A supplier of handling equipment needs a six-axis industrial robot arm, complete with stand and gripper, that builders of filter-test lines can fit into their own machines. In these cleanrooms, operators carry filter cartridges all shift between a conveyor and a ring of test stations. The arm takes over that work. Some builders will fit heavier tools of their own.

A cartridge is 40 mm in diameter and weighs up to 1 kg. It must stay held if air or power fails. The arm must then stand still, and a fitter must be able to free any one axis by hand. The outside is wiped and hosed down. An existing control cabinet supplies 400 V servo power, 24 V and signals, and the line gives air at 6 bar.

The maker has machining, sheet-metal, welding and assembly shops. Its regular suppliers cast, forge, extrude, mould, print, heat-treat and coat, and make electronics. Gear grinding is bought outside.

| Need | Target or limit |
|---|---|
| Volume | 1,200 a year |
| Payload | 20 kg, centred up to 110 mm ahead of the tool face and 70 mm off its axis |
| Reach, turning axis to wrist centre | 2.51 m |
| Working area | whole circle |
| Speed | three main axes 150°/s, wrist axes 300°/s |
| Cartridge placing | within 0.5 mm |
| Tool face | ISO 9409-1-50-4-M6 |
| Footprint on the floor | 900 × 900 mm |
| Arm's foot above the floor | at least 300 mm |
| Total mass | at most 750 kg |
| Room temperature | up to 40 °C |
| Sealing of electrics and gears | IP67 |
| Position kept with mains off | 12 months in total |
| Cost to make | €24,000 |

The designer's answer:

## What 20 kg at 2.5 m asks of each axis

The links are 175 mm forward to the shoulder, 1,095 mm to the elbow, then 175 mm up and 1,230.5 mm along. Reach is 175 + 1,095 + √(1,230.5² + 175²) = 2,513 mm.

The tool face is 85 mm ahead of the wrist centre, so the payload sits √(195² + 70²) = 207 mm from it. That is 196 N × 0.207 m = 41 N m on axes 4 and 5. Axis 6 holds 196 × 0.07 = 14 N m.

At full stretch, the payload puts 282 N m on the elbow and a 14 kg wrist about 160. Tube, shafts and gear case bring it to some 570 N m. At the shoulder, 134 kg of upper arm and load at 1.095 m add 1,440 N m, and the lower arm about 335. These masses are estimates.

| Axis | To hold, N m | Rated / peak, N m | Ratio | Motor rpm at design speed |
|---|---|---|---|---|
| 1 | none | 1,600 / 3,900 | 140 | 4,080 at 175°/s |
| 2 | 2,350 | 2,700 / 6,000 | 162 | 4,730 at 175°/s |
| 3 | 570 | 730 / 1,500 | 134 | 3,920 at 175°/s |
| 4 | 41 | 100 / 200 | 50 | 3,000 at 360°/s |
| 5 | 41 | 51 / 127 | 77 | 4,640 at 360°/s |
| 6 | 14 | 17 / 39 | 50 | 4,170 at 500°/s |

The motors may run at 5,000 rpm. Stretched out, the arm has about 530 kg m² about axis 1. Peak torque gives 3,900/530 = 7.4 rad/s², or full speed in 0.4 s.

## Choosing the layout

| Choice | Taken | Set aside, and why |
|---|---|---|
| Shoulder balance | none | Balancer: 2,350 N m is within the reducer's 2,700, so it would add cost for no need |
| Lower arm | one-sided iron box | Aluminium: with 70 against 170 GPa it needs walls of 24 mm or more for 10, so it weighs about as much and costs more per kilogram |
| Forearm tube | aluminium, about 7 kg | Iron: 11.6 kg more at 1.8 m takes 205 of the 350 N m left on axis 2 |
| Motors 5 and 6 | at the elbow | At the wrist: 85 N m more on axis 3, and power cables through ±400° of axis 4 |
| Axis 1 stop | swinging pin | Fixed pin: a 40 mm lug meets a 32 mm pin 36 mm off centre at 200 mm radius, losing 10° each way |

The shoulder reducer's own main bearings carry the one-sided arm, so no second leg is needed. Eighteen M12 screws on a 236 mm circle hold it. At 110 N m each gives about 54 kN, and 18 × 54 kN × 0.1 × 0.118 m = 11.5 kN m of grip, against a 6 kN m peak. At the same torque the twelve M12 screws on the frame's side of the reducer, on a 180 mm circle, would grip only 5.8 kN m, so they get 130 N m, or about 64 kN each: 12 × 64 kN × 0.1 × 0.09 m = 6.9 kN m.

That peak would stress the arm's narrowest box, 188 × 110 mm, to about 22 MPa with square corners. Rounding raises this, but stiffness still governs.

## A full turn that still ends

The frame's lug tips the stop pin 20° either way before the pin lies on the end of its slot. An overrun carries ½ × 530 × 3.05² = 2.5 kJ. A 32 mm pin with a flow stress of about 900 MPa resists with 900 × 32³/6 = 4.9 kN m, so 30° of bend absorbs it. The pin is then replaced and the castings are spared. Rubber dampers with soft steel hubs end axes 2 and 3.

## Half a millimetre at the cartridge

The cartridge sits 400 mm from the wrist centre. Axis 4's last gear pair has no reducer after it, so its play shows in full. The 0.15 mm of the motors' other meshes of this module, at the wheel's 75 mm radius, would move the cartridge 0.8 mm.

I therefore put the planetary head in an eccentric bush with a 0.5 mm throw. Its lever sets the gears in mesh to 0.03 mm at the tightest place of a turn, or 0.16 mm at the cartridge. On axes 5 and 6 the shafts, mitre gears and belts all come before a 50:1 strain-wave unit, which divides their play by 50.

Two 80 × 110 mm taper roller bearings carry the forearm. Their case is iron: over 50 K an aluminium seat would open 0.06 mm more than the ring, past its 0.02 mm grip.

Two nested tubes drive the wrist. The inner one, 26 × 1.5 mm over about 0.8 m, whirls near 6,600 rpm and runs at 4,170.

## Cables, air and memory

Axes 1 and 3 have hollow reducers for the harness. It twists over 300 and 215 mm of straight length, about 600°/m each way. At the shoulder it loops outside, because motor 2 lies on the axis.

Gripper air runs in an outside hose along the forearm. Springs close the jaws and air opens them, so lost air cannot drop a cartridge. At 90 N a jaw and friction of 0.2, the vee pads hold about 37 N against the cartridge's 10 N.

Every motor has a brake that closes without power, and a button of its own to release it. The buttons need 24 V from the cabinet, with its service key turned. A full power failure takes that away, so a 24 V, 2 Ah battery pack comes with the arm and is kept on charge. Fused at 2 A, it plugs into the signal socket in the cabinet's place and feeds only the buttons' line. A 17 Ah cell at 1.3 mA counts turns for 13,000 h, or 18 months. A cell of half the capacity would give only nine.

## Standing in the line

The mass limit leaves about 325 kg beside a 425 kg robot. A welded pedestal on a 457 × 10 mm pipe takes about 205 kg with its plate and skirt. It raises the foot to 380 mm. The floor plate is 760 mm square, with its eight anchors outside the skirt.

## How the pieces are made

| Pieces | Material | Process and what it asks |
|---|---|---|
| Base, frame, lower arm, gear case, tilt body | ductile iron | sand casting: draft, cores, stock on machined faces |
| Arm housing, forearm tube, wrist fork | aluminium A356 | sand casting, as above |
| Wrist covers, connector cover | aluminium A356 | gravity die: drafted open shells; one wrist cover fits both sides |
| Elbow cover | ABS | injection moulding: 4 mm wall, notch edges leaning 3° |
| Eight spur gears | 42CrMo4 | finish-hobbed, plasma nitrided |
| Pinion 2 | 16MnCr5 | hobbed, case-hardened |
| Spindle, quills, cross shafts | 42CrMo4 | turned, seats ground |
| Long shafts | S355 tube, 42CrMo4 sleeves | drawn tube; broached sleeves pressed in |
| Motor plate | aluminium 6061 | laser-cut, motor seats bored in one set-up |
| Pedestal | steel S235 | laser-cut and sawn, welded, top machined afterwards |
| Skirt | stainless 304 | laser-cut, bent, welded |
| Flat covers, gripper bracket, fingers | aluminium 5052 | laser-cut; bracket bent |
| Gaskets; dampers | NBR | die-cut; moulded |

Cost decides the gears. Nitriding leaves them true, so eight gears avoid bought-in grinding. Pinion 2 has only 18 teeth and meets two wheels each turn, so it gets the harder case.

Motors, reducers, ground mitre gears, bearings, seals and belts are bought. Axes 4 to 6 share one motor type.

## Building and servicing it

1. Anchor the pedestal, then fit the base with its reducer, stop pin and frame.
2. Add motor 1, the shoulder reducer, motor 2 and the lower arm.
3. Build the upper arm on a bench, set axis 4's play, and fit it with sixteen M10 screws.
4. Push in the long shafts, then screw on the shimmed wrist and the gripper.
5. Lay the harness from the frame, with a hand in the base's hand hole, and close the covers.

The shoulder cover and its gland are split, so the harness comes out with its motor plugs on. The belts lie under the wrist covers.

## Check against the brief

- **Payload:** holding torque is met on every axis. Axis 2 is tightest, at 2,350 of 2,700 N m on estimated masses. The tilting loads on the reducers' bearings are to be worked out against their makers' ratings, then tested.
- **Reach:** met, 2,513 mm for 2,510.
- **Whole circle:** met, ±180°.
- **Speed:** to be tested. The motors' top speed allows 175°/s on the main axes and at least 360°/s at the wrist. But lifting the full load at full stretch at 150°/s takes 2,350 × 2.62 / 0.85 = 7.2 kW on axis 2, and its motor is rated at 5.5 kW, so it relies on short overload. The motor's overload curve must be checked against the cycle; if it falls short, a larger motor is needed.
- **Placing:** to be tested. No joint has an encoder on its output. Half a millimetre at 2.9 m from axis 1 is 0.6 arcmin, so the main reducers' play must first be added up from their makers' data; if it moves the cartridge by more than half a millimetre, the axes at fault need such encoders.
- **Tool face:** met: four M6 on a 50 mm circle, 31.5 mm recess, 6 mm dowel hole.
- **Footprint:** met, 790 × 790 mm over the levelling feet, within 900 × 900. Above it, the plugs reach 475 mm behind axis 1, and their cables about 600 mm.
- **Foot height:** met, 380 mm for at least 300.
- **Mass:** met, 632 kg estimated, under 750.
- **40 °C room:** to be tested. Bearing seats in aluminium grip up to 75 °C.
- **IP67:** to be tested on the connector box, motors, plugs and gear rooms. The lower arm and elbow cover drain instead. Jets from a hose need their own test, as IP67 covers only dust and immersion.
- **Cleanroom:** not shown. The gripper's valve vents into the room; the buyer must name the class, and the exhaust may have to be piped off.
- **Position memory:** 18 months calculated; the current is to be measured.
- **Cartridge grip and brakes:** to be tested.
- **Freeing an axis by hand:** to be tested, both on the cabinet's 24 V and on the battery pack. The largest brake current is 24 V / 30 Ω = 0.8 A, so the pack holds any one brake open for at least 2 / 0.8 = 2.5 hours. The model still lacks the pack. A freed axis 2 or 3 lets the arm sink, so it must be slung first; a warning plate by the buttons is still to be added.
- **Volume:** not shown; the shops' hours for 1,200 a year are to be worked out.
- **Cost:** not costed; quotes and the shops' hours must be added up against €24,000 before release. The iron arm, nitrided gears, shared wrist motor and missing output encoders serve it.

Weak spots, all still open:

- The 3 mm air hose in the harness is rated for 600°/m of twist, and axis 1 uses all of it. Axis 3 comes close, at 593°/m. Both need a hose rated for more, or longer straight stretches.
- With all six brake buttons held indefinitely, I estimate about 230 °C in the release transistors, against a 150 °C limit, so the limit is missed. Transistors that fail closed can hold a brake open and let the arm fall, so before release the board must get transistors of lower loss, tested to stay below that limit with all six buttons held in a 40 °C room. Such a room leaves 110 K of rise, against some 190 K now, so they may give off no more than half the heat. Their type, and how a button's 3 mA is to drive them, are still to be worked out, and the model lacks them.
- The first castings need checking for small voids at the frame's pinion bore and inside the wrist fork. Any found there call for changed feeding of the mould.

design.py (build123d, millimetres) builds the pieces and their assembly, and ends with product, the parts list, where each made piece names the folder of its shop programs. Part 1 of 5:

FILE: design.py
"""Six-axis industrial robot arm, 20 kg at 2.51 m, on its pedestal and with its cartridge gripper.

Links are drawn in their own frames: x forward, y to the left, z up, with every axis at zero.
Small round pieces are drawn about their own z axis."""

import math
from collections import defaultdict
from contextlib import contextmanager
from functools import cache
from typing import NamedTuple

from build123d import *


class Side(NamedTuple):
    """A flat face: the way it looks and its level along that axis. u and v are the other two coordinates."""

    way: str
    level: float

    @property
    def sign(self):
        return 1 if self.way[0] == "+" else -1

    @property
    def normal(self):
        return Vector(*(self.sign * (axis == self.way[1]) for axis in "XYZ"))

    def up(self, height):
        return Side(self.way, self.level + self.sign * height)

    def point(self, u, v):
        place = [u, v]
        place.insert("XYZ".index(self.way[1]), self.level)
        return Vector(*place)

    def plane(self, u=0, v=0):
        return Plane(self.point(u, v), (0, 1, 0) if self.way[1] == "X" else (1, 0, 0), self.normal)


class Motor(NamedTuple):
    size: float
    length: float
    pilot: float
    circle: float
    screw: int
    flange: float
    shaft: float
    stub: float
    pinion: int
    plugs: tuple


class Pinion(NamedTuple):
    module: float
    teeth: int
    width: float
    neck: float
    shank: float
    length: float = 22
    key: tuple = ()  # without a key it has a cross pin
    fast: bool = True
    screwed: bool = False  # held by a centre screw; the others are shrunk in

    @property
    def seat(self):
        return self.shank - GEAR_SLIP if self.screwed else self.shank + SHANK_FIT


def polar(radius, angle, about=(0, 0)):
    return about[0] + radius * math.cos(math.radians(angle)), about[1] + radius * math.sin(math.radians(angle))


def ring(diameter, count, first=0, about=(0, 0)):
    return [polar(diameter / 2, first + k * 360 / count, about) for k in range(count)]


def arcs(diameter, middles, count, pitch):
    return [polar(diameter / 2, middle + (k - (count - 1) / 2) * pitch) for middle in middles for k in range(count)]


# ---------------------------------------------------------------- axes
STAND_H = 380
SHOULDER = (175, 495)
LOWER_L = 1095
ELBOW_UP = 175
FORE_L = 1230.5
HAND_L = 85
POSE = (156, 38, -15, -35, 10, 35)
LIMITS = ((-180, 180), (-90, 150), (-180, 75), (-400, 400), (-120, 120), (-400, 400))
SPEEDS = (175, 175, 175, 360, 360, 500)

# ---------------------------------------------------------------- shop sizes
CENTRE, UP = [(0, 0)], (0, 0, 1)
BACKLASH, FAST_BACKLASH = 0.02, 0.08  # in modules, off each tooth of a wheel and of a motor's pinion: the fast meshes have 0.125 to 0.2 mm of play
MITRE_BACKLASH, SPLINE_PLAY = 0.05, 0.02  # off each mitre tooth, and in a whole spline
STOCK = 3  # on machined faces of castings
CAST_GAP = 6  # between a reducer's case and a cored wall that it turns in
DRAFT = math.tan(math.radians(2))
SHUT_OFF = math.tan(math.radians(3))  # where the halves of a mould shut on each other along the pull
EDGE_BREAK = 0.3  # a chamfer mill takes this off the cut edges of plates and castings that a hand meets; it is not drawn
SLIP = 0.03  # a spigot is this much under its bore
PILOT_SLIP = 0.1  # and the case of a reducer this much
CLOSE_SLIP, GEAR_SLIP = 0.02, 0.01  # and the pilots that set a centre distance (H7/j6), and the ground seats of the small gears (H6/h5)
FIT, LIGHT_FIT, ROLLER_FIT = 0.008, 0.003, 0.02  # interference in steel of ball bearings (k5, N7), of the smallest ones (j5, K6), and of roller bearings (m5)
WARM_FIT = 0.0006  # a bearing's seat in aluminium is this share of its diameter tight, and grips up to 75 degrees C
FLOAT = 0.015  # play of an outer ring that a spring loads (G6)
SHANK_FIT, GEAR_FIT, TUBE_FIT = 0.015, 0.02, 0.08  # interference of the pinions' shanks, the keyed gears and the guide tubes
KEY_DEPTHS = {3: (1.8, 1.4), 5: (3, 2.3), 6: (3.5, 2.8)}  # DIN 6885: in shaft and hub, by the key's width
SEAL_NOSES = {10: 1.5, 20: 2, 30: 2.5, 50: 3.5, 70: 4, 240: 7, 500: 11}  # DIN 3760: up to this diameter, a shaft's nose is this much under size
RING_GROOVE = (2.8, 1.55)  # width and depth for an O-ring of 2 mm cord
PITCH = {3: 0.5, 4: 0.7, 5: 0.8, 6: 1, 8: 1.25, 10: 1.5, 12: 1.75, 16: 2, 20: 2.5}
CLEAR = {3: 3.4, 4: 4.5, 5: 5.5, 6: 6.6, 8: 9, 10: 11, 12: 13.5, 16: 17.5}
GASKET = 0.8  # the screws squeeze 1 mm sheet to this; it is drawn and cut as squeezed

# ---------------------------------------------------------------- pedestal
PLATE_W, PLATE_T, PLATE_TOP, ANCHOR_H = 760, 20, Side("+Z", 35), 60
LEVELLERS = [(x, y) for x in (-350, 350) for y in (-350, 350)]
ANCHORS = [polar(along, side + 90, polar(335, side)) for side in range(0, 360, 90) for along in (0, 268)]
FOOT_W, FOOT_CORNER, FOOT_T = 570, 90, 20
FOOT_BOLTS = arcs(560, (45, 135, 225, 315), 2, 24)
COLUMN_D, COLUMN_T = 457, 10
TOP_T, TOP_HOLE, TOP_FACE = 23, 300, Side("+Z", STAND_H)
TOP_OUTLINE = [(250, -240, 12), (296, 0, 200), (250, 240, 12), (-110, 268, 90), (-240, 170, 90), (-240, -170, 90), (-110, -268, 90)]
RIB_T, RIB_OUT, RIB_ANGLES = 15, 300, (45, 135, 225, 315)
GUSSET_T, GUSSET_W, GUSSET_H, GUSSET_ANGLES = 10, 52, 245, (0, 90, 180, 270)
SKIRT_W, SKIRT_CORNER, SKIRT_T, SKIRT_TOP, SKIRT_GAP = 584, 88, 1.5, 238, 0.5
SKIRT_SCREW_R = 262

# ---------------------------------------------------------------- base and axis 1
BASE_R, BASE_WALL, BASE_PARTING = 228, 9, 10
BASE_FEET, BASE_FOOT_TOP = (0, 120, 240), Side("+Z", 37)
BASE_BOLTS = arcs(500, BASE_FEET, 2, 16)
BASE_SLEEVES = [BASE_BOLTS[2], BASE_BOLTS[5]]
BASE_SOLE, BASE_TOP, BASE_REAR = Side("-Z", 0), Side("+Z", 160), Side("-X", -337)
DECK, DECK_UNDER = Side("+Z", 130), Side("-Z", 102)
CASE1_D, CASE1_FLANGE, CASE1_BOLTS = 280, 24, ring(316, 12, 15)
CARRIER1_D, CARRIER1, CARRIER1_BOLTS = 256, Side("-Z", 232), arcs(228, [0], 16, 20)
PAN_D, PAN_T, PAN_BOLTS = 336, 8, ring(316, 12)
DRAIN_Y, DRAIN_Z, DRAIN_SEAT = 80, 75, Side("+Y", 224)
GUIDE1_D, GUIDE1_L, GUIDE3_D, GUIDE3_L = 65, 182, 50, 128
GUIDE_WALL, GUIDE_HEAD, LINER_WALL, LINER_BARB, LINER1_HEAD, LINER3_HEAD = 4, 4, 2, 0.5, 22, 11
STOP_X, STOP_D, STOP_PIVOT, STOP_SWING, STOP_SEAT = 200, 32, 52, 20, Side("+X", 225)
STOP_TAIL, STOP_HEAD, STOP_EDGE, STOP_ROOM, PIVOT_PIN = 32, 136, Side("+Z", 112), 284, (12, 50)
STOP_SLOT = 2 * (STOP_EDGE.level - STOP_PIVOT) * math.tan(math.radians(STOP_SWING)) + STOP_D / math.cos(math.radians(STOP_SWING))
TAIL_SLOT = 2 * STOP_TAIL * math.sin(math.radians(STOP_SWING)) + STOP_D * math.cos(math.radians(STOP_SWING)) - 0.4
HATCH_ANGLE, HATCH_R, HATCH_UP = 60, 232, 58  # a hand reaches the foot of the guide tube here
HATCH, HATCH_HOLE, HATCH_T, HATCH_SCREWS = (164, 100), (130, 80), 3, [(u, v) for u in (-73, 73) for v in (-36, 36)]
HATCH_SEAT = Rot(0, 0, HATCH_ANGLE) * Plane((HATCH_R, 0, BASE_PARTING), (0, 1, 0), (1, 0, DRAFT)).location * Pos(0, HATCH_UP)
GROMMET_D, GROMMET_AT = 52, (0, 56)
BREATHER_AT, BREATHER_SEAT = [(-285, 0)], Side("-Z", BASE_PARTING)
PANEL_W, PANEL_H, PANEL_Z, PANEL_DEEP, PANEL_WALL = 324, 166, 115, 46, 5
PANEL_SCREWS = [(u, v) for u in (-151, 0, 151) for v in (-72, 72)]
POWER_AT, SIGNAL_AT, AIR_AT, EARTH_AT, BATTERY_AT = (-5, -27), (78, -27), (118, -36), (45, -48), (-96, -52)
POWER_SCREWS, SIGNAL_SCREWS, BATTERY_SCREWS = [(u, v) for u in (-41.5, 41.5) for v in (-16, 16)], ring(28, 4, 45), [(-41, 0), (41, 0)]
POWER_FLANGE, POWER_HOLE = (93, 43), (65, 35)  # heavy-duty housing size 10B
SIGNAL_FLANGE, SIGNAL_HOLE = (26, 26), 20  # M23 flange socket
BOARD_T, BOARD_LEVEL, BUTTON_COVER_T, BATTERY_H = 1.6, 27, 2, 23
BRAKE_AT, BRAKE_SIZE, BUTTONS = (62, 36), (130, 46), [(18 * k - 45, 8) for k in range(6)]
SMB_AT, SMB_SIZE = (-88, 14), (96, 90)

# ---------------------------------------------------------------- frame and axis 2
FOOT_R, FRAME_RIM, DRUM_R = 170, Side("-Z", 171), 168
MOTOR1_AT, MOTOR1_SEAT, MOTOR2_SEAT = (-120, 0), Side("+Z", 286), Side("+Y", 72)
DRUM_RIM, DRUM_PLUGS, DRUM_PLUG_SEAT = Side("-Y", -70), ring(246, 2, 90, SHOULDER), Side("+Y", 50)
FOOT_PLUGS, FOOT_PLUG_SEAT = [(0, 229), (0, 259)], Side("+Y", 168)
LEVEL_PLUG, LEVEL_PLUG_SEAT = [(6, 472)], Side("+X", 339.5)
FRAME_CLAMPS, FRAME_CLAMP_SEAT = [(-20, -135), (-75, 118)], Side("+Z", 284)
AXIS_CLAMP, AXIS_CLAMP_SEAT = (8, 405), Side("-X", 26)  # holds the harness on axis 1, at the top of its twisting stretch
CASE2_D, CASE2_BOLTS = 270, ring(236, 18, 10)
CARRIER2_D, CARRIER2, CARRIER2_BOLTS = 210, Side("-Y", 30), arcs(180, (0, 180), 6, 14)

# ---------------------------------------------------------------- lower arm
ARM_IN, ARM_OUT, ARM_WALL = -95, -205, 10
ARM_MID = (ARM_IN + ARM_OUT) / 2
ARM_ROWS = [(40, 128), (170, 113), (300, 106), (450, 102), (600, 99), (750, 96), (900, 94), (1060, 97)]  # height, half width
HUB2_R, HUB3_R = 148, 114
ARM_BAND = (250, 108.3)  # height, half width
HUB_RIM, HUB_SEAT, HUB_OUT = Side("+Y", -75), Side("+Y", -80), Side("-Y", -214)
HUB2_FLOOR, HUB3_FLOOR = Side("-Y", -105), Side("-Y", -102)
HUB2_SCREWS, HUB3_SCREWS, HUB_COVER_T = ring(277, 6), ring(211, 6), 4
OVALS, OVAL, OVAL_R, OVAL_HOLE, OVAL_T = [(0, 460), (0, 695)], (62, 92), 24, (40, 52), 4
OVAL_SEAT, OVAL_SCREWS = Side("+Y", -92), [(0, -36), (0, 36)]
DAMPERS, DAMPER_D, DAMPER_H, DAMPER_SEAT = [(54, 203), (58, 912)], 66, 20, Side("+Y", -92)
BUSH_PILOT, BUSH_BODY, BUSH_RIM, BUSH_SEAT = (32, 16), (36, 14), 46, 9  # steel hub of a damper: diameters and heights

# ---------------------------------------------------------------- arm housing and axis 3
CASE3_D, CASE3_BOLTS = 200, ring(178, 16)
CARRIER3_D, CARRIER3, CARRIER3_BOLTS = 156, Side("-Y", -10), arcs(134, [0], 12, 22)
HOUSING_R, HOUSING_RIM, SEAM_X, HOUSING_FRONT = 126, Side("-Y", -66), 62, Side("+X", 125)
MOTOR3_AT, MOTOR3_SEAT = (-96, 0), Side("+Y", 30)
ROLL = (0, ELBOW_UP)
GEARBOX = [(-90, 70, 85), (150, 70, 40), (150, 298, 50), (-90, 298, 50)]
BULGE = [(0, -116, 12), (240, -108, 40), (240, 112, 40), (0, 150, 12)]
TUNNEL = [(-62, 132, 10), (38, 132, 6), (38, 100, 10), (129, 100, 10), (129, 186, 20), (112, 276, 14), (-62, 276, 14)]
GEARBOX_BOLTS = [(-74, 238), (-20, 286), (75, 286), (132, 248), (138, 160), (95, 85), (25, 83), (-52, 97)]
GEARBOX_DOWELS = [(50, 85), (50, 286)]
DOWEL_SLOT = (8 + CLOSE_SLIP, 10)  # in housing and gear case the lower dowel has a reamed hole, and the upper this slot, which points at it
MOTOR_PLATE_T = 16
COVER_WALL, COVER_SCREW_X, PAD_DRAFT = 4, 45, 0.55
NOTCH_X, NOTCH_Y, NOTCH_Z, NOTCH_R = -HOUSING_R - 45, (-85, MOTOR3_SEAT.level + 14), (-165, HOUSING_R + 6), 110  # the cover's notch: its rear end, its sides at the rim, and its corner
COVER_LUGS = [(Side("+Y", 144), (165, 240), 0), (Side("+Y", 234), (-50, 50), COVER_SCREW_X), (Side("-Y", -64), (149,), COVER_SCREW_X)]  # face, heights, hindmost screw
COVER_SCREWS = [(side.up((x - COVER_SCREW_X) * math.tan(math.radians(PAD_DRAFT))), [(x, z) for z in heights]) for side, heights, last in COVER_LUGS for x in dict.fromkeys((COVER_SCREW_X, last))]
HOUSING_PLUGS = [(-20, 44), (-20, -44)]
ELBOW_CLAMP, ELBOW_AIR, ELBOW_SEAT = [(125, 0)], [(190, -50)], Side("+X", 80)

# ---------------------------------------------------------------- gear case, forearm and long shafts
REAR_MODULE = 1.5
WHEELS = {4: 100, 5: 68, 6: 40}  # teeth
REAR_ANGLES = {4: -20, 5: 40, 6: 108}
MESH_THROW, MESH_SET = 0.5, 0.04  # an eccentric bush sets pinion 4 this much closer to its wheel, which leaves 0.03 mm or 1.4 arcmin of play at the tightest place of a turn
MESH_COLLAR, MESH_BUSH_H = (80, 4), 15
MESH_LOCK_R, MESH_SCALE_R, MESH_SWING = 60, 74, 10  # the bush's lever swings this far each way, for 0.006 mm of play a degree
NOSE_BACK, NOSE_FRONT = Side("-X", HOUSING_FRONT.level + MOTOR_PLATE_T), Side("+X", 295)
NOSE_BOLT_SEAT, NOSE_PLUG_SEAT, NOSE_PLUGS = Side("+X", 160), Side("+X", 203), [(76, 246), (98, 140)]
NOSE_GAUGE, NOSE_GAUGE_SEAT, NOSE_GAUGE_ANGLE = [(274, 0)], Side("+Y", 71.5), -48  # takes the calibration gauge
ROLL_BEARING, ROLL_BEARINGS_X = (80, 110, 20), (196, 260)
WHEEL4_X, WHEEL4_BOLTS, WHEEL4_JACKS, ROLL_SHIM = 172, ring(64, 8), ring(64, 2, 22.5), 1
WHEEL4_BORE, WHEEL4_FIT = 48, 0.012  # its seat is ground in one holding with those of the bearings
SPINDLE_FLANGE, TUBE_BACK, TUBE_BOLTS, TUBE_FLANGE_T = 297, Side("-X", 311), ring(120, 12, 15), 18
TUBE_R, TUBE_WALL, BELL_R = 51, 8, 98
BANDS = [("Hose band", 608), ("Hose band", 748), ("Wrist band", 1031)]
BAND_R, BAND_T = {"Hose band": TUBE_R, "Wrist band": BELL_R - 0.4}, 1.2
REAR_APEX = 130  # the rear quills lie as the wrist's do, measured from here
OUTER_SPLINE, INNER_SPLINE = (1, 22), (0.5, 17)  # module, teeth
OUTER_TUBE, INNER_TUBE = (35, 2.5, 120), (26, 1.5, 158)  # diameter, wall, start from the apex; they would whirl at 9600 and 6600 rpm, and run at 3000 and 4200
SOCKET_L, SOCKET_CUT, SOCKET_FIT = 26, 0.25, 0.03  # each tube end is faced and bored true to its outside, and a ground spigot is pressed in: it carries 50 N m or more
OUTER_QUILL, INNER_QUILL = (88, 100, 116), (79, 88, 100)  # from the apex: end of the seal's track, start and end of the spline
OUTER_SEAL, INNER_SEAL, INNER_BEARINGS, INNER_CLIP = 85, 76, (44, 65), 42.8  # from the apex
END_FLOAT = 1.5  # each end of a long shaft has this much room on its greased spline

# ---------------------------------------------------------------- wrist, from its centre
FORK_BACK, FORK_BOLT_SEAT, FORK_BOLTS, FORK_DOWEL = Side("-X", -193), Side("+X", -179), arcs(168, (90, 270), 4, 18), [(84, 0)]
FORK_PILOT, FORK_GAP, FORK_CROTCH = 130, 45, -78
CHEEK, CHEEK_FLOOR, CHEEK_R = 84, 68, 72
CROSS_X = -120  # apex of the first two mitre pairs
SMALL_MITRE, LARGE_MITRE, MITRE_SPIRAL = (1.75, 20), (2, 30), 35  # module and teeth, and the spiral angle
MITRE_BACK, NEAR_BEARING, FAR_END = 39, 42, 76  # from the apex
SLEEVE_D, SLEEVE_FLANGE, SLEEVE_BOLTS, SLEEVE_SHIM = 66, 86, ring(76, 4, 45), 0.5
CROSS_SEAL, FAR_BEARING, WAVE_WASHER_H = 58, FAR_END - 8, 1.5  # from the apex
SLEEVE_RING, TRUNNION_RING, WAVE5_RING, WAVE6_RING = 61, 37.5, 61, 43  # O-rings, from the apex
FORK_PLUG_SEATS, TILT_PLUG_SEAT = (Side("+Z", 63), Side("-Z", -63)), Side("+Z", 42)
FORK_HOLES, FORK_HOLE_SEAT = [(-104, -30), (-104, 30)], Side("+Z", 65)  # for a user's hose bracket
BUFFER_D, BUFFER_H, BUFFER_STUD, BUFFER_SEAT = 25, 15, 6, Side("+X", -70.5)  # the tilt body's nose meets it 2 degrees past each limit
TILT_R, TILT_HALF, TILT_NOSE = 44, 42, Side("+X", 46)
TRUNNION_D, TRUNNION_PILOT, TRUNNION_BOLTS, TRUNNION_BEARING = 70, 46, ring(58, 6, 30), 56
WAVE5_D, WAVE5_END, WAVE5_BOLTS, WAVE5_OUT_BOLTS = 96, 79, ring(106, 8, 22.5), ring(32, 6)
WAVE6_D, WAVE6_BOLTS, WAVE6_OUT_BOLTS = 48, ring(68, 8, 22.5), ring(42, 8, 22.5)
PULLEY_TEETH, PULLEY_R, PULLEY_L, BELT_W, BELT_FROM = 24, 18.53, 21, 9, 87  # HTD 5M
SHAFT_END = FAR_END + PULLEY_L - 0.5  # short of the pulley's face, so that the end screw clamps the pulley
IDLER_AT, IDLER_D, IDLER_W, IDLER_THROW, IDLER_H = (-68, 17.4), 28, 12, 2, 17.5
IDLER_SCREW = [(IDLER_AT[0] + IDLER_THROW, IDLER_AT[1])]
CAP_H, CAP_DOME, CAP_SCREW_SEAT = 24, (53, 9), 7
CAP_SCREWS, CAP_SCALLOPS = ([polar(66 + out, a) for a in (-90, -30, 30, 90)] + [(-60, 59 + out), (-60, -59 - out)] + [polar(51 + out, a, (CROSS_X, 0)) for a in (125, 235)]
                            for out in (0, 2.6))
FLANGE_D, FLANGE_T, FLANGE_RECESS = 63, 12, 31.5  # ISO 9409-1-50-4-M6
TOOL_BOLTS, TOOL_DOWEL = ring(50, 4, 45), [(0, 25)]  # ISO 9409-1-50-4-M6
KEY = (3, 8)  # DIN 6885 A: width and length
SMALL_FRONT, LARGE_FRONT, SMALL_KEY, LARGE_KEY, PULLEY_KEY = 14, 28, 32, 33.5, 82  # from the apex
SMALL_END, SMALL_SEAT = SMALL_FRONT + 0.8, 10 - GEAR_SLIP  # short of a small gear's face, so that the end screw clamps the gear on any shim from 0.5 mm up
END_WASHER_T = 2.5  # bridges the bore under 4 kN without dishing

# ---------------------------------------------------------------- gripper
BRACKET_W, BRACKET_T, BRACKET_TOP, BRACKET_KNEE, BRACKET_LEG, BRACKET_DIP, BRACKET_R = 76, 8, 64, -48, 228, 35, 12
GRIPPER_AT, GRIPPER_SIZE = 193, (70, 84, 40)
GRIPPER_SCREWS, VALVE_SCREWS = [(u, v) for u in (-24, 10) for v in (-24, 24)], [(-14, 48), (14, 48)]
JAW_OUT, JAW_TRAVEL, JAW_SCREWS = 38, 7, [(47, -8), (47, 8)]
FINGER_T, FINGER_HOLES, PAD_SCREWS, PAD = 6, [(77, -17), (77, 17)], [(108, -24), (108, 24)], (28, 68, 12)

# ---------------------------------------------------------------- harness
BUNDLES = {"base": 26, "arm": 21, "frame": 16, "air": 6}
CLAMPS = {"Arm clamp": {"arm": 58}, "Elbow clamp": {"arm": SEAM_X}, "Frame clamp": {"frame": 26},
          "Axis clamp": {"arm": AXIS_CLAMP_SEAT.level, "frame": AXIS_CLAMP_SEAT.level + 22}}  # the height of each bundle
BOX_EARTH, BASE_EARTH, PEDESTAL_EARTH, FRAME_EARTH, ARM_EARTH, HOUSING_EARTH = [(-75, 60)], [polar(264, BASE_FEET[1])], [(-20, 246)], [(-112, 84)], [(60, 0)], [(-22, -76)]

# ---------------------------------------------------------------- motors and their pinions
PILOT_H = 3
MOTORS = {
    "swing": Motor(140, 272, 110, 165, 10, 14, 30, 28, 1, (Side("+Y", 88), (-15, 240), (17, 240))),
    "shoulder": Motor(164, 245, 130, 196, 12, 16, 30, 28, 2, (Side("-X", -100), (16, 224), (16, 192))),
    "elbow": Motor(120, 180, 95, 138, 8, 12, 26, 16, 3, (Side("-Y", -64), (14, 96), (-14, 96))),
    "wrist": Motor(80, 150, 70, 90, 6, 10, 19, 16, 5, (Side("+Z", 156), (-12, 16), (13, 16))),
}
GEARHEAD_L, GEARHEAD_NOSE, GEARHEAD_RATIO = 45, 27, 10
GEARHEAD_PILOT, GEARHEAD_SHAFT = (60, 8), (32, 43)  # diameter and length
PINIONS = {1: Pinion(2, 24, 20, 4, 18, 30, (6, 25), screwed=True), 2: Pinion(1.25, 18, 16, 16, 16, 30, (5, 25), screwed=True), 3: Pinion(1.5, 52, 16, 7, 16),
           4: Pinion(REAR_MODULE, 20, 22, 3, 20, 30, (6, 25), False), 5: Pinion(REAR_MODULE, 44, 13, 16, 12), 6: Pinion(REAR_MODULE, 40, 12, 2, 12)}
PINION_SCREW, PINION_SCREW_SEAT, PINION_COUNTERBORE = (6, 60), Side("-Z", -17.5), 11
SOCKET_ROOM, SHAFT_THREAD = 2, 14  # behind a pinion's shank, and the length of the thread there
# The shop has no gear grinder, so the spur gears are not quenched: they are of tempered steel, finish-hobbed on their ground seats to ISO 1328 grade 6,
# and sent out for plasma nitriding, 0.25 deep to 600 HV, which leaves them true. Only the small and hard-worked pinion 2 is case-hardened
CRANK_TEETH, CRANK_ANGLES = 73, (90, 270)
CRANK_R = PINIONS[2].module * (PINIONS[2].teeth + CRANK_TEETH) / 2
CENTRE_TEETH = {1: 96, 3: 76}
CYCLOID = {1: 35, 2: 40, 3: 92}  # from centre gear or crank to case
WAVE_RATIO = 50


# ================================================================ sketches
def outline(corners, side=Side("+Z", 0)):
    """A closed outline through corners (u, v) or (u, v, radius)."""
    points, runs = [side.point(*corner[:2]) for corner in corners], []
    for k, (corner, here) in enumerate(zip(corners, points)):
        back, on = (points[k - 1] - here).normalized(), (points[(k + 1) % len(points)] - here).normalized()
        radius, half = (*corner, 0)[2], math.radians(back.get_angle(on)) / 2
        reach = radius / math.tan(half) if radius else 0
        middle = here + (back + on).normalized() * (radius / math.sin(half) - radius) if radius else None
        runs.append((here + back * reach, middle, here + on * reach))
    edges = []
    for (start, middle, end), following in zip(runs, runs[1:] + runs[:1]):
        if middle is not None:
            edges.append(Edge.make_three_point_arc(start, middle, end))
        if (following[0] - end).length > 1e-6:
            edges.append(Edge.make_line(end, following[0]))
    return Face(Wire(edges))


def inset(corners, by):
    """The corners of an anticlockwise outline, moved inward."""
    moved = []
    for before, here, after in zip(corners[-1:] + corners[:-1], corners, corners[1:] + corners[:1]):
        a, b = (Vector(q[0] - p[0], q[1] - p[1]).normalized() for p, q in ((before, here), (here, after)))
        shift = Vector(-a.Y - b.Y, a.X + b.X) * (by / (1 + a.dot(b)))
        radius = (*here, 0)[2]
        moved.append((here[0] + shift.X, here[1] + shift.Y, radius and max(radius - by * math.copysign(1, a.cross(b).Z), 2)))
    return moved


def oblong(width, height, radius=0, about=(0, 0)):
    return [(about[0] + u * width / 2, about[1] + v * height / 2, radius) for u, v in ((-1, -1), (1, -1), (1, 1), (-1, 1))]


def octagon(width, corner, radius=0):
    far, near = width / 2, width / 2 - corner
    return [(u, v, radius) for u, v in ((far, -near), (far, near), (near, far), (-near, far), (-far, near), (-far, -near), (-near, -far), (near, -far))]


def wrap(circles, side, less=0):
    """The outline of a band drawn round circles (u, v, radius), given anticlockwise; one with a negative radius presses on it from outside."""
    ways = [math.degrees(math.atan2(b[1] - a[1], b[0] - a[0]) - math.acos((a[2] - b[2]) / math.dist(a[:2], b[:2])))
            for a, b in zip(circles, circles[1:] + circles[:1])]
    edges = []
    for k, (a, b) in enumerate(zip(circles, circles[1:] + circles[:1])):
        turn = (ways[k] - ways[k - 1]) % 360 - 360 * (a[2] < 0)
        points = [side.point(*polar(a[2] - less, ways[k - 1] + turn * share, a)) for share in (0, 0.5, 1)]
        edges += [Edge.make_three_point_arc(*points), Edge.make_line(points[2], side.point(*polar(b[2] - less, ways[k], b)))]
    return Face(Wire(edges))


def disc(diameter, side=Side("+Z", 0), at=(0, 0)):
    return Face(Wire.make_circle(diameter / 2, side.plane(*at)))


def half_section(corners, along="Z", about=(0, 0)):
    """The sketch and axis of a revolve, from corners (radius, level) or (radius, level, corner radius)."""
    u, v = about
    if along == "Z":
        sketch = outline([(u + r, level, *rest) for r, level, *rest in corners], Side("+Y", v))
    elif along == "Y":
        sketch = outline([(level, v - r, *rest) for r, level, *rest in corners], Side("+X", u))
    else:
        sketch = outline([(level, u - r, *rest) for r, level, *rest in corners], Side("+Z", v))
    return sketch, Axis(Side("+" + along, 0).point(u, v), Side("+" + along, 0).normal)


def stepped(start, outside, inside=(), lead=0.5):
    """Corners of a turned piece from steps (diameter, up to level) and cones (diameter, diameter, up to level), with a lead-in chamfer on every square edge."""
    def stairs(steps):
        levels = [start] + [step[-1] for step in steps]
        points = [point for level, step in zip(levels, steps) for point in ((step[0] / 2, level), (step[-2] / 2, step[-1]))]
        return list(dict.fromkeys(points))

    points, corners = stairs(outside) + stairs(inside or [(0, outside[-1][-1])])[::-1], []
    for before, here, after in zip(points[-1:] + points[:-1], points, points[1:] + points[:1]):
        a, b = Vector(*here) - Vector(*before), Vector(*after) - Vector(*here)
        if here[0] and a.cross(b).Z > 0 and not a.dot(b) and min(a.length, b.length) > 2.2 * lead:
            corners += [tuple(Vector(*here) + way.normalized() * lead)[:2] for way in (-a, b)]
        else:
            corners.append(here)
    return corners


def seal_nose(diameter):
    return next(less for most, less in SEAL_NOSES.items() if round(diameter) <= most)


def seal_track(diameter, end):
    """The steps of a lip seal's track, which ends in a lead-in cone of 27 degrees."""
    less = seal_nose(diameter)
    return (diameter, end - less), (diameter, diameter - less, end)


def ring_seat(diameter, level, end):
    """The steps of a spigot with the groove of an O-ring."""
    wide, deep = RING_GROOVE
    return (diameter - SLIP, level - wide / 2), (diameter - 2 * deep, level + wide / 2), (diameter - SLIP, end)


def drafted(corners, along, parting, *ends, edge=0):
    """A cast block that narrows from its parting toward each end, where its edge is rounded."""
    sketch = corners if callable(corners) else lambda side, less: outline(inset(corners, less), side)
    levels = sorted([parting, *ends])
    block = Solid.make_loft([sketch(Side("+" + along, level), abs(level - parting) * DRAFT).outer_wire() for level in levels], ruled=True)
    rims = [e for e in block.edges() for end in ends if all(abs(tuple(e @ t)["XYZ".index(along)] - end) < 1e-4 for t in (0, 0.5, 1))]
    return block.fillet(edge, rims) if edge else block


def roof(along, parting, across, low, high, reach=400):
    """All between two levels, drafted both ways from the parting: it trims stock that lies along the pull."""
    fall = reach * math.tan(math.radians(1.1))
    corners = [(parting - reach, low + fall), (parting, low), (parting + reach, low + fall), (parting + reach, high - fall), (parting, high), (parting - reach, high - fall)]
    side = Side("+" + ({"X", "Y", "Z"} - {along, across}).pop(), -reach)
    return Solid.extrude(outline([corner[::1 if along < across else -1] for corner in corners], side), side.normal * 2 * reach)


def flank(module, teeth, backlash, tip=1, between=(0.1,)):
    """Radii and half angles (degrees) of a 20 degree involute tooth, from the foot of its root fillet to its tip."""
    pitch, pressure = module * teeth / 2, math.radians(20)
    base, root = pitch * math.cos(pressure), pitch - 1.25 * module

    def half(radius):
        angle = math.acos(min(base / radius, 1))
        return math.degrees((math.pi * module / 2 - backlash) / (2 * pitch) + math.tan(pressure) - pressure - math.tan(angle) + angle)

    low = root + 0.35 * module
    return [(root, half(low) + math.degrees(0.3 * module / root))] + [(r, half(r)) for r in (low, *(pitch + height * module for height in (*between, tip)))]


def toothed(module, teeth, level, tip=1, backlash=BACKLASH):
    """The outline of a spur gear, with a tooth on +x."""
    rows, side, edges = flank(module, teeth, backlash * module, tip, (-0.7, -0.5, -0.3, 0, 0.35, 0.7)), Side("+Z", level), []
    for k in range(teeth):
        rise, fall = ([side.point(*polar(r, k * 360 / teeth + way * half)) for r, half in rows] for way in (-1, 1))
        foot = side.point(*polar(rows[0][0], (k + 1) * 360 / teeth - rows[0][1]))
        edges += [Edge.make_line(*rise[:2]), Edge.make_spline(rise[1:]), Edge.make_line(rise[-1], fall[-1]),
                  Edge.make_spline(fall[:0:-1]), Edge.make_line(fall[1], fall[0]), Edge.make_line(fall[0], foot)]
    return Face(Wire(edges))


def spline_hole(module, teeth):
    """Corners of the broached hole that slides over a hobbed spline."""
    rows = flank(module, teeth, BACKLASH * module - SPLINE_PLAY, 1.1, (-0.6, -0.3, 0.1, 0.6))[2:]
    return [polar(r, k * 360 / teeth + way * half) for k in range(teeth) for way in (-1, 1) for r, half in rows[::-way]]


# ================================================================ machined features
class Cut(NamedTuple):
    kind: str
    side: Side
    at: list
    size: float
    depth: float
    more: dict


CUTS = []  # the features of the piece being built, in order; its program is written from them


def sink(cut, corners):
    CUTS.append(cut)
    sketch, axis = half_section(corners)
    tool = Solid.revolve(sketch, 360, axis)
    add([tool.moved(cut.side.plane(*at).location) for at in cut.at], mode=Mode.SUBTRACT, clean=False)


def mouth(radius, lead):
    return [(0, 0.01), (radius + lead + 0.01, 0.01), (radius, -lead)] if lead else [(0, 0), (radius, 0)]


def spot_face(side, diameter, at=CENTRE, over=8, inner=0):
    """A round seat: all that stands up to `over` above it goes. Within `inner` there is only air."""
    sink(Cut("seat", side.up(over), at, diameter, over, {"inner": inner}), [*mouth(diameter / 2, 0), (diameter / 2, -over), (0, -over)])


def face_off(side, width, height, at=(0, 0), over=8, corner=0):
    """A flat face, milled over a rectangle; `corner` is the cutter's radius where the rectangle ends in metal."""
    CUTS.append(Cut("face", side.up(over), [at], corner, over, {"width": width, "height": height}))
    add(Solid.extrude(outline(oblong(width, height, corner, at), side), side.normal * over), mode=Mode.SUBTRACT, clean=False)


def bore(side, diameter, depth, at=CENTRE, cored=0, lead=0.8):
    """A finished bore with a flat floor and a lead-in; `cored` is the hole that is there already."""
    sink(Cut("bore", side, at, diameter, depth, {"inner": cored, "lead": lead}), [*mouth(diameter / 2, lead), (diameter / 2, -depth), (0, -depth)])


def point_of(diameter):
    return diameter / 2 / math.tan(math.radians(70))


def drill(side, diameter, depth, at):
    sink(Cut("drill", side, at, diameter, depth, {}), [*mouth(diameter / 2, 0), (diameter / 2, -depth), (0, -depth - point_of(diameter))])


def ream(side, diameter, depth, at):
    core = diameter - 0.2
    sink(Cut("ream", side, at, diameter, depth, {"core": core, "drilled": depth + 1}),
         [*mouth(diameter / 2, 0.3), (diameter / 2, -depth), (core / 2, -depth), (core / 2, -depth - 1), (0, -depth - 1 - point_of(core))])


def tap(side, size, depth, at, pitch=None):
    pitch = pitch or PITCH[size]
    core, drilled = size - pitch, depth + 2 * pitch
    sink(Cut("tap", side, at, size, depth, {"pitch": pitch, "core": core, "drilled": drilled}),
         [*mouth(size / 2, 0), (size / 2, -depth), (core / 2, -depth), (core / 2, -drilled), (0, -drilled - point_of(core))])


def slot(side, width, length, depth, at, kind="slot"):
    """A milled slot with round ends, lying along v."""
    CUTS.append(Cut(kind, side, [at], width, depth, {"length": length}))
    extrude(outline(oblong(width, length, width / 2, at), side), depth, dir=-side.normal, mode=Mode.SUBTRACT, clean=False)


def gearbox_dowel_seats(side, depth=13):
    ream(side, 8, depth, GEARBOX_DOWELS[:1])
    slot(side, *DOWEL_SLOT, depth, GEARBOX_DOWELS[1], "dowel_slot")


def back_face(side, neck, outside, width):
    """The back of a flange is faced down to its neck; `side` looks toward the flange's front."""
    CUTS.append(Cut("back", side, CENTRE, outside, width, {"inner": neck}))
    sketch, axis = half_section([(neck / 2, -width), (outside / 2, -width), (outside / 2, 0), (neck / 2, 0)])
    add(Solid.revolve(sketch, 360, axis).moved(side.plane().location), mode=Mode.SUBTRACT, clean=False)


def zero_mark(side, at, depth=5):
    """One of the two notches that stand in line when an axis is at zero."""
    slot(side, 5, 10, depth, at)


def holes(diameter, at, side=Side("+Z", 500), depth=1000):
    """Plain holes of a cut blank, a moulding or a bought part."""
    extrude([disc(diameter, side, place) for place in at], depth, dir=-side.normal, mode=Mode.SUBTRACT)


def keyway(diameter, key=KEY, start=-200, length=400):
    reach = diameter / 2 + KEY_DEPTHS[key[0]][1]
    extrude(outline(oblong(reach, key[0], 0, (reach / 2, 0)), Side("+Z", start)), length, dir=UP, mode=Mode.SUBTRACT)


def face_groove(radius, level):
    """The groove of an O-ring in a face that looks down."""
    revolve(*half_section(oblong(*RING_GROOVE, 0, (radius, level + RING_GROOVE[1] / 2))), mode=Mode.SUBTRACT)


def shifted(points, by):
    return [(u + by[0], v + by[1]) for u, v in points]


def motor_bolts(kind, about=(0, 0)):
    return ring(MOTORS[kind].circle, 4, 45, about)


def motor_seat(kind, side, at, depth):
    bore(side, MOTORS[kind].pilot, PILOT_H + 1, [at])
    tap(side, MOTORS[kind].screw, depth, motor_bolts(kind, at))


def rear_motor(axis):
    return polar(REAR_MODULE * (WHEELS[axis] + PINIONS[axis].teeth) / 2 - MESH_SET * (axis == 4), REAR_ANGLES[axis], ROLL)


MESH_BUSH_AT = polar(MESH_THROW, REAR_ANGLES[4] - 90, rear_motor(4))
MESH_LOCK = [polar(MESH_LOCK_R, 180, MESH_BUSH_AT)]


def warm_seat(diameter):
    return round(diameter * (1 - WARM_FIT), 3)


def board_holes(size, about=(0, 0)):
    return [corner[:2] for corner in oblong(size[0] - 9, size[1] - 9, 0, about)]


def turned_profile(corners):
    CUTS.append(Cut("turned", Side("", 0), [], 0, 0, {"corners": corners}))
    revolve(*half_section(corners))


def turned(start, outside, inside=(), lead=0.5):
    """A turned body from steps (diameter, up to level)."""
    turned_profile(stepped(start, outside, inside, lead))


def hobbed(module, teeth, start, end, backlash=BACKLASH):
    CUTS.append(Cut("hobbed", Side("", 0), [], 0, 0, {"module": module, "teeth": teeth, "from": start, "to": end, "backlash": round(backlash * module, 3)}))
    gaps = Face(disc(module * (teeth + 3), Side("+Z", start)).outer_wire(), [toothed(module, teeth, start, 1.1, backlash).outer_wire()])
    extrude(gaps, end - start, dir=UP, mode=Mode.SUBTRACT, clean=False)


def plate(sketch, thickness):
    extrude(outline(sketch) if isinstance(sketch, list) else sketch, thickness, dir=UP)


def key_seat(diameter, level, key=KEY):
    slot(Side("+X", diameter / 2), *key, KEY_DEPTHS[key[0]][0], (0, level))


def spigot(side, diameter, height, outside):
    """A pilot left standing on a face that is milled down round it."""
    CUTS.append(Cut("spigot", side.up(height), CENTRE, outside, height, {"inner": diameter, "lead": 0.8}))
    sketch, axis = half_section([(diameter / 2, 0), (outside / 2, 0), (outside / 2, height), (diameter / 2 - 0.8, height), (diameter / 2, height - 0.8)])
    add(Solid.revolve(sketch, 360, axis).moved(side.plane().location), mode=Mode.SUBTRACT, clean=False)


# ================================================================ castings: skin, core, and the piece machined from them
@cache
def base_skin():
    top = BASE_TOP.level + STOCK
    with BuildPart() as skin:
        revolve(*half_section([(0, BASE_PARTING), (BASE_R, BASE_PARTING), (BASE_R - 4, 132, 22), (194, top, 6), (171, top, 3), (169, DECK.level + STOCK, 3), (0, DECK.level + STOCK)]))
        # connector box
        rows = [(BASE_PARTING, -100, 170), (128, -150, 167), (152, -226, 166.3), (186, -244, 165.5), (197, -252, 163), (203, -264, 155)]
        backs = [BASE_REAR.level - 2 - (203 - z) * 0.02 for z, _, _ in rows]
        loft([outline([(back, -half, 4), (front, -half, 24), (front, half, 24), (back, half, 4)], Side("+Z", z)) for back, (z, front, half) in zip(backs, rows)], ruled=True)
        # three feet, each between two buttresses
        foot = drafted([(150, -70, 8), (276, -62, 27), (276, 62, 27), (150, 70, 8)], "Z", BASE_PARTING, -STOCK, BASE_FOOT_TOP.level + STOCK, edge=3)
        ribs = [Solid.make_loft([outline(oblong(long, thick, 4, (196 + long / 2, y)), Side("+Z", z)).outer_wire() for z, long, thick in ((30, 48, 14), (122, 25, 10))]) for y in (-57, 57)]
        add([piece.rotate(Axis.Z, angle) for angle in BASE_FEET for piece in (foot, *ribs)])
        # boss of the stop pin
        add(drafted([(168, -70, 8), (208, -70, 10), (222, 0, 90), (208, 70, 10), (168, 70, 8)], "Z", 108, top + 1, edge=3))
        # pad of the hand hole
        add(drafted(oblong(40, HATCH[0] + 10, 8, (HATCH_R - 20, 0)), "Z", BASE_PARTING, 124, edge=3).rotate(Axis.Z, HATCH_ANGLE))
    return skin.part


@cache
def base_core():
    inner, under = BASE_R - BASE_WALL, DECK_UNDER.level - STOCK
    with BuildPart() as core:
        # the connector box is shut off by the drum's wall, but for the hole of the harness
        loft([outline(oblong(314, high - 21, 14, (0, (high + 21) / 2)), Side("+X", x)) for x, high in ((-315, 190), (-262, 190), (-232, 142), (-180, 122))], ruled=True)
        holes(2 * BASE_R, CENTRE)
        extrude(disc(GROMMET_D, Side("+X", -BASE_R), GROMMET_AT), 20, both=True)
        revolve(*half_section([(0, -30), (172, -30), (175, BASE_PARTING), (175, 21), (inner, 21, 6), (inner - 3, 122, 12), (186, 122, 6), (180, under, 4),
                               (136, under), (136, DECK.level + STOCK), (133, 175), (0, 175)]))
        extrude(outline(oblong(PANEL_W - 44, PANEL_H - 44, 12, (0, PANEL_Z)), Side("+X", -313)), 52, dir=(-1, 0, 0))
        holes(22, BOX_EARTH, Side("+X", -315), 50)
        add(HATCH_SEAT * Solid.extrude(outline(oblong(*HATCH_HOLE, 20), Side("+Z", -31)), Vector(0, 0, 65)))
        # the drum is solid round the stop pin
        for width, level in ((STOP_SLOT + 46, BASE_PARTING), (STOP_ROOM, under)):
            extrude(outline(oblong(70, width, 12, (210.5, 0)), Side("+Z", level)), 120, dir=UP, mode=Mode.SUBTRACT)
    return core.part


def make_base():
    with BuildPart() as base:
        add(base_skin())
        add(base_core(), mode=Mode.SUBTRACT)
        face_off(BASE_SOLE, 470, 526, (43, 0), over=4)
        bore(BASE_SOLE, 25, 9, BASE_SLEEVES)
        spot_face(DECK_UNDER, PAN_D + 4, over=4, inner=270)
        tap(DECK_UNDER, 6, 15, PAN_BOLTS)
        spot_face(BASE_TOP, 446, over=5, inner=335)
        bore(BASE_TOP, 348, BASE_TOP.level - DECK.level - 6, cored=332, lead=0)
        spot_face(DECK, 348, over=6, inner=270)
        bore(DECK, CASE1_D, 29, cored=270)
        tap(DECK, 12, 32, CASE1_BOLTS)
        spot_face(BASE_FOOT_TOP, 32, BASE_BOLTS + BASE_EARTH, over=5)
        tap(BASE_FOOT_TOP, 5, 11, BASE_EARTH)
        bore(BASE_SOLE, CLEAR[16], 41, BASE_BOLTS, lead=0)
        face_off(STOP_EDGE, 46, STOP_ROOM, (STOP_X - STOP_D / 2 + 22, 0), over=BASE_TOP.level - STOP_EDGE.level + 1, corner=10)
        slot(STOP_EDGE, STOP_D + 0.6, STOP_SLOT, 42, (STOP_X, 0))
        slot(BASE_SOLE, STOP_D + 0.6, TAIL_SLOT, 72, (STOP_X, 0))
        spot_face(STOP_SEAT, 20, [(0, STOP_PIVOT)], over=4)
        ream(STOP_SEAT, PIVOT_PIN[0], PIVOT_PIN[1] + 2, [(0, STOP_PIVOT)])
        spot_face(DRAIN_SEAT, 28, [(0, DRAIN_Z)], over=4)
        tap(DRAIN_SEAT, 16, 11, [(0, DRAIN_Z)], 1.5)
        face_off(BASE_REAR, 350, 210, (0, 105))
        tap(BASE_REAR, 6, 16, shifted(PANEL_SCREWS, (0, PANEL_Z)))
        tap(BASE_REAR, 5, 11, BOX_EARTH)
        zero_mark(BASE_TOP, (0, 182), 2)
        tap(BREATHER_SEAT, 12, 14, BREATHER_AT, 1.5)
        with Locations(HATCH_SEAT):
            tap(Side("+Z", 0), 5, 11, HATCH_SCREWS)
    return base.part


@cache
def frame_skin():
    rim, seat = DRUM_RIM.level - STOCK, MOTOR1_SEAT.level + STOCK
    with BuildPart() as skin:
        # foot, with the lobe that carries motor 1
        revolve(*half_section([(0, 150), (FOOT_R - 4, FRAME_RIM.level - 2, 3), (FOOT_R + 2, 215, 150), (FOOT_R, seat - 3, 22), (0, seat + 10)]))
        revolve(*half_section([(0, 186), (94, 198, 24), (101, seat, 5), (0, seat + 7)], "Z", MOTOR1_AT))
        # shoulder drum, stepped toward motor 2
        revolve(*half_section([(0, rim), (DRUM_R - 3, rim, 3), (DRUM_R, 0), (DRUM_R - 1, 34, 14), (146, 37, 5), (143, 58, 10), (120, 61, 5),
                               (117, MOTOR2_SEAT.level + STOCK, 3), (0, MOTOR2_SEAT.level + STOCK)], "Y", SHOULDER))
        # neck, lifting ear, stop lug of axis 1
        add(drafted([(56, 250, 20), (140, 188, 30), (322, 404, 30), (175, 470, 30), (50, 430, 20)], "Y", 0, -54, 46, edge=14))
        for near, far in ((8, 60), (-8, -70)):
            add(drafted([(188, 282, 5), (226, 320, 4), (175, 316, 60), (92, 338, 6), (92, 302, 6), (168, 298, 20)], "Y", far, near), mode=Mode.SUBTRACT)
        add(drafted([(10, 520, 10), (170, 600, 10), (170, 656, 10), (-2, 656, 26)], "Y", 0, -16, 16, edge=4))
        add(drafted(oblong(62, 60, 6, (-190, 196)), "Y", 0, -20, 20, edge=4))
        # flat lugs that the damper of axis 2 meets, 2 degrees past each limit; a rib ties the rear one to the drum, and the front one stands on the foot: each bears 300 kN
        for corners, reach in (([(-42, 482, 4), (24, 444, 4), (24, 518, 4), (-42, 506, 4)], -88), ([(-42, 482, 4), (24, 444, 4), (42, 590, 4), (-42, 506, 4)], -66),
                               ([(120, 260, 4), (190, 260, 4), (190, 338, 4), (160, 338, 4), (120, 290, 4)], -88)):
            add(drafted(inset(corners, -3), "Y", 0, reach, 5, edge=3))
        # pads of the harness clamp, the foot's oil plugs and the calibration gauge
        add(drafted(oblong(30, 26, 4, (AXIS_CLAMP_SEAT.level + 12, AXIS_CLAMP[1])), "Y", 0, -6, 22, edge=2))
        add(drafted(oblong(72, 88, 12, (0, 242)), "Y", 0, FOOT_R + 5, edge=4))
        add(drafted(oblong(44, 24, 5, (SHOULDER[0] + 12, SHOULDER[1] + DRUM_R - 3)), "Y", 0, -30, 20, edge=3))
    return skin.part


@cache
def frame_core():
    swing, shoulder = CASE1_D / 2 + CAST_GAP, CASE2_D / 2 + CAST_GAP
    with BuildPart() as core:
        revolve(*half_section([(0, 110), (swing, 124), (swing, 194), (157, 196, 6), (157, 264, 9), (136, 264, 9), (134, 221), (124, 221), (124, CARRIER1.level - STOCK),
                               (98, CARRIER1.level - STOCK), (98, 254, 4), (31, 254), (31, 325), (0, 328)]))
        extrude(outline([(-38, -84, 8), (0, -95, 30), (94, -94, 88), (94, 94, 88), (0, 95, 30), (-38, 84, 8), (-38, 54, 8), (54, 54, 54), (54, -54, 54), (-38, -54, 8)], Side("+Z", 240)), 39, dir=UP)
        extrude(outline([(-209, 0, 70), (-150, -88, 6), (-134, -62), (-148, 0), (-134, 62), (-150, 88, 6)], Side("+Z", 212)), 44, dir=UP)
        revolve(*half_section([(0, -115), (shoulder - 3, -115), (shoulder, DRUM_RIM.level - STOCK), (shoulder, -47), (157, -45, 6), (157, 22, 8), (101, 22), (101, CARRIER2.level - STOCK),
                               (76, CARRIER2.level - STOCK), (74, 54, 8), (0, 54)], "Y", SHOULDER))
        # the drum's wall is thicker behind the rear lug and the harness clamp
        extrude(outline([polar(radius, angle, SHOULDER) for radius, angle in ((190, 180), (190, 230), (148, 220), (148, 200), (148, 181), (148, 162), (148, 142), (190, 132))], Side("+Y", -50)),
                80, dir=(0, 1, 0), mode=Mode.SUBTRACT)
    return core.part

def make_frame():
    with BuildPart() as frame:
        add(frame_skin())
        add(frame_core(), mode=Mode.SUBTRACT)
        # from below: seal seat, carrier seat, room for the centre gear, seal of the guide tube
        spot_face(FRAME_RIM, 344, over=6, inner=280)
        bore(FRAME_RIM, 310, 16, cored=282)
        spot_face(CARRIER1.up(9), CASE1_D - 4, over=4, inner=246)  # clears the end of the case
        bore(CARRIER1.up(9), CARRIER1_D, 9, cored=194)
        bore(CARRIER1, 204, 25, cored=60)
        bore(CARRIER1.up(-25), 85, 11, cored=60)
        bore(CARRIER1.up(-36), 70, 33, cored=60, lead=0)
        tap(CARRIER1, 12, 26, CARRIER1_BOLTS)
        # from above: motor 1 and the cable clamps
        face_off(MOTOR1_SEAT, 220, 210, (MOTOR1_AT[0] - 39, 0), over=14, corner=25)
        motor_seat("swing", MOTOR1_SEAT, MOTOR1_AT, 19)
        bore(MOTOR1_SEAT.up(-4), 58, 51, [MOTOR1_AT], lead=0)
        tap(MOTOR1_SEAT, 5, 11, FRAME_EARTH)
        spot_face(FRAME_CLAMP_SEAT, 22, FRAME_CLAMPS)
        tap(FRAME_CLAMP_SEAT, 6, 12, FRAME_CLAMPS)
        # from the arm's side: seal seat and carrier seat
        spot_face(DRUM_RIM, 336, [SHOULDER], over=19, inner=270)
        bore(DRUM_RIM, 300, 16, [SHOULDER], cored=274)
        spot_face(CARRIER2.up(6), CASE2_D + 4, [SHOULDER], over=4, inner=200)  # clears the end of the case
        bore(CARRIER2.up(6), CARRIER2_D, 6, [SHOULDER], cored=148)
        tap(CARRIER2, 12, 24, shifted(CARRIER2_BOLTS, SHOULDER))
        # from the motor's side
        spot_face(MOTOR2_SEAT, 240, [SHOULDER], over=4)
        motor_seat("shoulder", MOTOR2_SEAT, SHOULDER, 22)
        bore(MOTOR2_SEAT.up(-4), 44, 15, [SHOULDER], lead=0)
        spot_face(DRUM_PLUG_SEAT, 36, DRUM_PLUGS, over=23)
        tap(DRUM_PLUG_SEAT, 20, 32, DRUM_PLUGS, 1.5)
        spot_face(FOOT_PLUG_SEAT, 28, FOOT_PLUGS)
        tap(FOOT_PLUG_SEAT, 20, 15, FOOT_PLUGS, 1.5)
        spot_face(LEVEL_PLUG_SEAT, 16, LEVEL_PLUG, over=5)
        tap(LEVEL_PLUG_SEAT, 10, 13, LEVEL_PLUG, 1)
        drill(Side("+Y", 16), 22, 33, [(26, 628)])
        zero_mark(FRAME_RIM, (0, FOOT_R - 1))
        zero_mark(DRUM_RIM, polar(DRUM_R - 1, 90, SHOULDER))
        face_off(Side("+Y", -8), 22, 42, (AXIS_CLAMP_SEAT.level - 11, AXIS_CLAMP[1] - 3), over=32, corner=10)
        tap(AXIS_CLAMP_SEAT, 6, 12, [AXIS_CLAMP])
    return frame.part


def beam(less, rows=ARM_ROWS):
    """Sections of the lower arm's beam: two drafted halves that meet at the parting."""
    return [outline(inset([(-half + 2, ARM_OUT, 34), (half - 2, ARM_OUT, 34), (half, ARM_MID), (half - 5, ARM_IN, 26), (-half + 5, ARM_IN, 26), (-half, ARM_MID)], less), Side("+Z", z))
            for z, half in rows]


@cache
def lower_arm_skin():
    inner, outer = HUB_RIM.level + STOCK, HUB_OUT.level - STOCK
    with BuildPart() as skin:
        loft(beam(0))
        for radius, case, z in ((HUB2_R, CASE2_D, 0), (HUB3_R, CASE3_D, LOWER_L)):
            revolve(*half_section([(0, outer), (radius - 1.5, outer, 3), (radius, ARM_MID), (radius - 2, inner, 3), (case / 2 - STOCK, inner, 2), (case / 2 - 5, HUB_SEAT.level + STOCK, 2),
                                   (0, HUB_SEAT.level + STOCK)], "Y", (0, z)))
        for at in OVALS:
            add(drafted(oblong(OVAL[0] + 6, OVAL[1] + 6, 26, at), "Y", ARM_IN - 4, OVAL_SEAT.level + STOCK))
        for at in DAMPERS:
            revolve(*half_section([(0, ARM_IN - 30), (31, ARM_IN - 30), (29, DAMPER_SEAT.level + STOCK), (0, DAMPER_SEAT.level + STOCK)], "Y", at))
    return skin.part


@cache
def lower_arm_core():
    with BuildPart() as core:
        loft(beam(ARM_WALL))
        for radius, floor, z in ((HUB2_R, HUB2_FLOOR, 0), (HUB3_R, HUB3_FLOOR, LOWER_L)):
            holes(2 * radius - 20, [(0, z)], floor.up(STOCK + 2), 30)
            revolve(*half_section([(0, floor.level - STOCK), (radius - 19, floor.level - STOCK), (radius - 19, HUB_OUT.level - STOCK), (radius - 22, -260), (0, -260)], "Y", (0, z)))
        for at in DAMPERS:
            revolve(*half_section([(0, ARM_IN - 40), (14, ARM_IN - 40), (36, ARM_IN), (0, ARM_IN)], "Y", at), mode=Mode.SUBTRACT)
        for at in OVALS:
            add(drafted(oblong(*OVAL_HOLE, 16, at), "Y", ARM_IN - 20, ARM_IN + 36))
    return core.part


def make_lower_arm():
    elbow = (0, LOWER_L)
    with BuildPart() as arm:
        add(lower_arm_skin())
        add(lower_arm_core(), mode=Mode.SUBTRACT)
        for at, radius, case, floor, bolts, size, screws in (((0, 0), HUB2_R, CASE2_D, HUB2_FLOOR, CASE2_BOLTS, 12, HUB2_SCREWS), (elbow, HUB3_R, CASE3_D, HUB3_FLOOR, CASE3_BOLTS, 10, HUB3_SCREWS)):
            room = 2 * radius - 32
            spot_face(HUB_OUT, 2 * radius + 4, [at], over=STOCK, inner=room - 10)
            bore(HUB_OUT, room, floor.level - HUB_OUT.level - STOCK, [at], cored=room - 8, lead=0)
            spot_face(floor, room, [at], over=STOCK)
            drill(floor, CLEAR[size], HUB_SEAT.level - floor.level + 0.5, shifted(bolts, at))
            tap(HUB_OUT, 5, 9, shifted(screws, at))
            spot_face(HUB_RIM, 2 * radius + 4, [at], over=STOCK, inner=case - 12)
            bore(HUB_RIM, case, HUB_RIM.level - HUB_SEAT.level, [at])
        bore(HUB_SEAT, GUIDE3_D + 1, 23, [elbow])
        for at in OVALS:
            face_off(OVAL_SEAT, OVAL[0] + 10, OVAL[1] + 10, at, over=STOCK, corner=10)
            tap(OVAL_SEAT, 5, 16, shifted(OVAL_SCREWS, at))
        spot_face(DAMPER_SEAT, DAMPER_D, DAMPERS, over=4)
        bore(DAMPER_SEAT, *BUSH_PILOT, DAMPERS)
        tap(DAMPER_SEAT.up(-BUSH_PILOT[1]), 10, 17.5, DAMPERS)
        tap(HUB2_FLOOR, 5, 11, ARM_EARTH)
        zero_mark(HUB_RIM, (0, HUB2_R + 1))
        zero_mark(HUB_RIM, (0, LOWER_L - HUB3_R - 1))
        drill(Side("-Z", -HUB2_R), 8, 18, [(0, ARM_MID)])  # drain
    return arm.part


@cache
def arm_housing_skin():
    front = HOUSING_FRONT.level + STOCK
    with BuildPart() as skin:
        # drum of axis 3, with drafted stock on its two faces
        rise = HOUSING_R + (SEAM_X + HOUSING_R) * 0.02
        extrude(outline([(-HOUSING_R, -HOUSING_R + 2, HOUSING_R - 2), (SEAM_X, -rise + 2), (front - 6, -60, 50), (front - 4, 110, 6), (SEAM_X, rise - 2), (-HOUSING_R, HOUSING_R - 2, HOUSING_R - 2)],
                        Side("+Y", -90)), 140, dir=(0, 1, 0))
        add(roof("X", SEAM_X, "Y", HOUSING_RIM.level - 6, MOTOR3_SEAT.level + 6), mode=Mode.INTERSECT)
        lobe = Solid.extrude(outline([(-160, -62, 14), (0, -66), (0, 66), (-160, 62, 14)], Side("+Y", -30)), Vector(0, 80, 0))
        add(lobe & roof("X", SEAM_X, "Y", -21, MOTOR3_SEAT.level + 6))  # carries motor 3
        # tunnel round the wrist motors, and the wall that closes the cover's bulge
        add(drafted(inset(GEARBOX, -2), "X", SEAM_X, front))
        add(drafted(inset(BULGE, -2), "X", SEAM_X, 84, edge=9))
        # lugs for the cover, and the rib that the damper of axis 3 meets
        for side, heights, last in COVER_LUGS:
            add([drafted(oblong(17, 26, 3, (side.level - side.sign * 5.5, z)), "X", SEAM_X, last - 11) for z in heights])
        add(drafted(oblong(20, 45, 5, (-81, 191)), "X", SEAM_X, -18, edge=2))
    return skin.part


@cache
def arm_housing_core():
    with BuildPart() as core:
        revolve(*half_section([(0, -100), (102, -100), (102, -20, 4), (74, -20), (74, CARRIER3.level - STOCK), (57, CARRIER3.level - STOCK), (57, 7, 4), (29, 7), (28, 16, 3), (0, 16)], "Y"))
        extrude(outline([(-22, -110, 8), (48, -110, 60), (106, -50, 50), (106, 60, 10), (93, 70, 8), (93, 119, 10), (-22, 112, 8), (-22, 86, 8), (86, 86, 86), (86, -86, 86), (-22, -86, 8)],
                        Side("+Y", -44)), 63, dir=(0, 1, 0))
        extrude(disc(81, Side("+Y", CARRIER3.level + STOCK), MOTOR3_AT), 28, dir=(0, 1, 0))
        extrude(outline(oblong(24, 36, 0, (-57, 0)), Side("+Y", -6.5)), 13, dir=(0, 1, 0))
        extrude(outline(TUNNEL, Side("+X", SEAM_X)), 100, dir=(1, 0, 0))
    return core.part
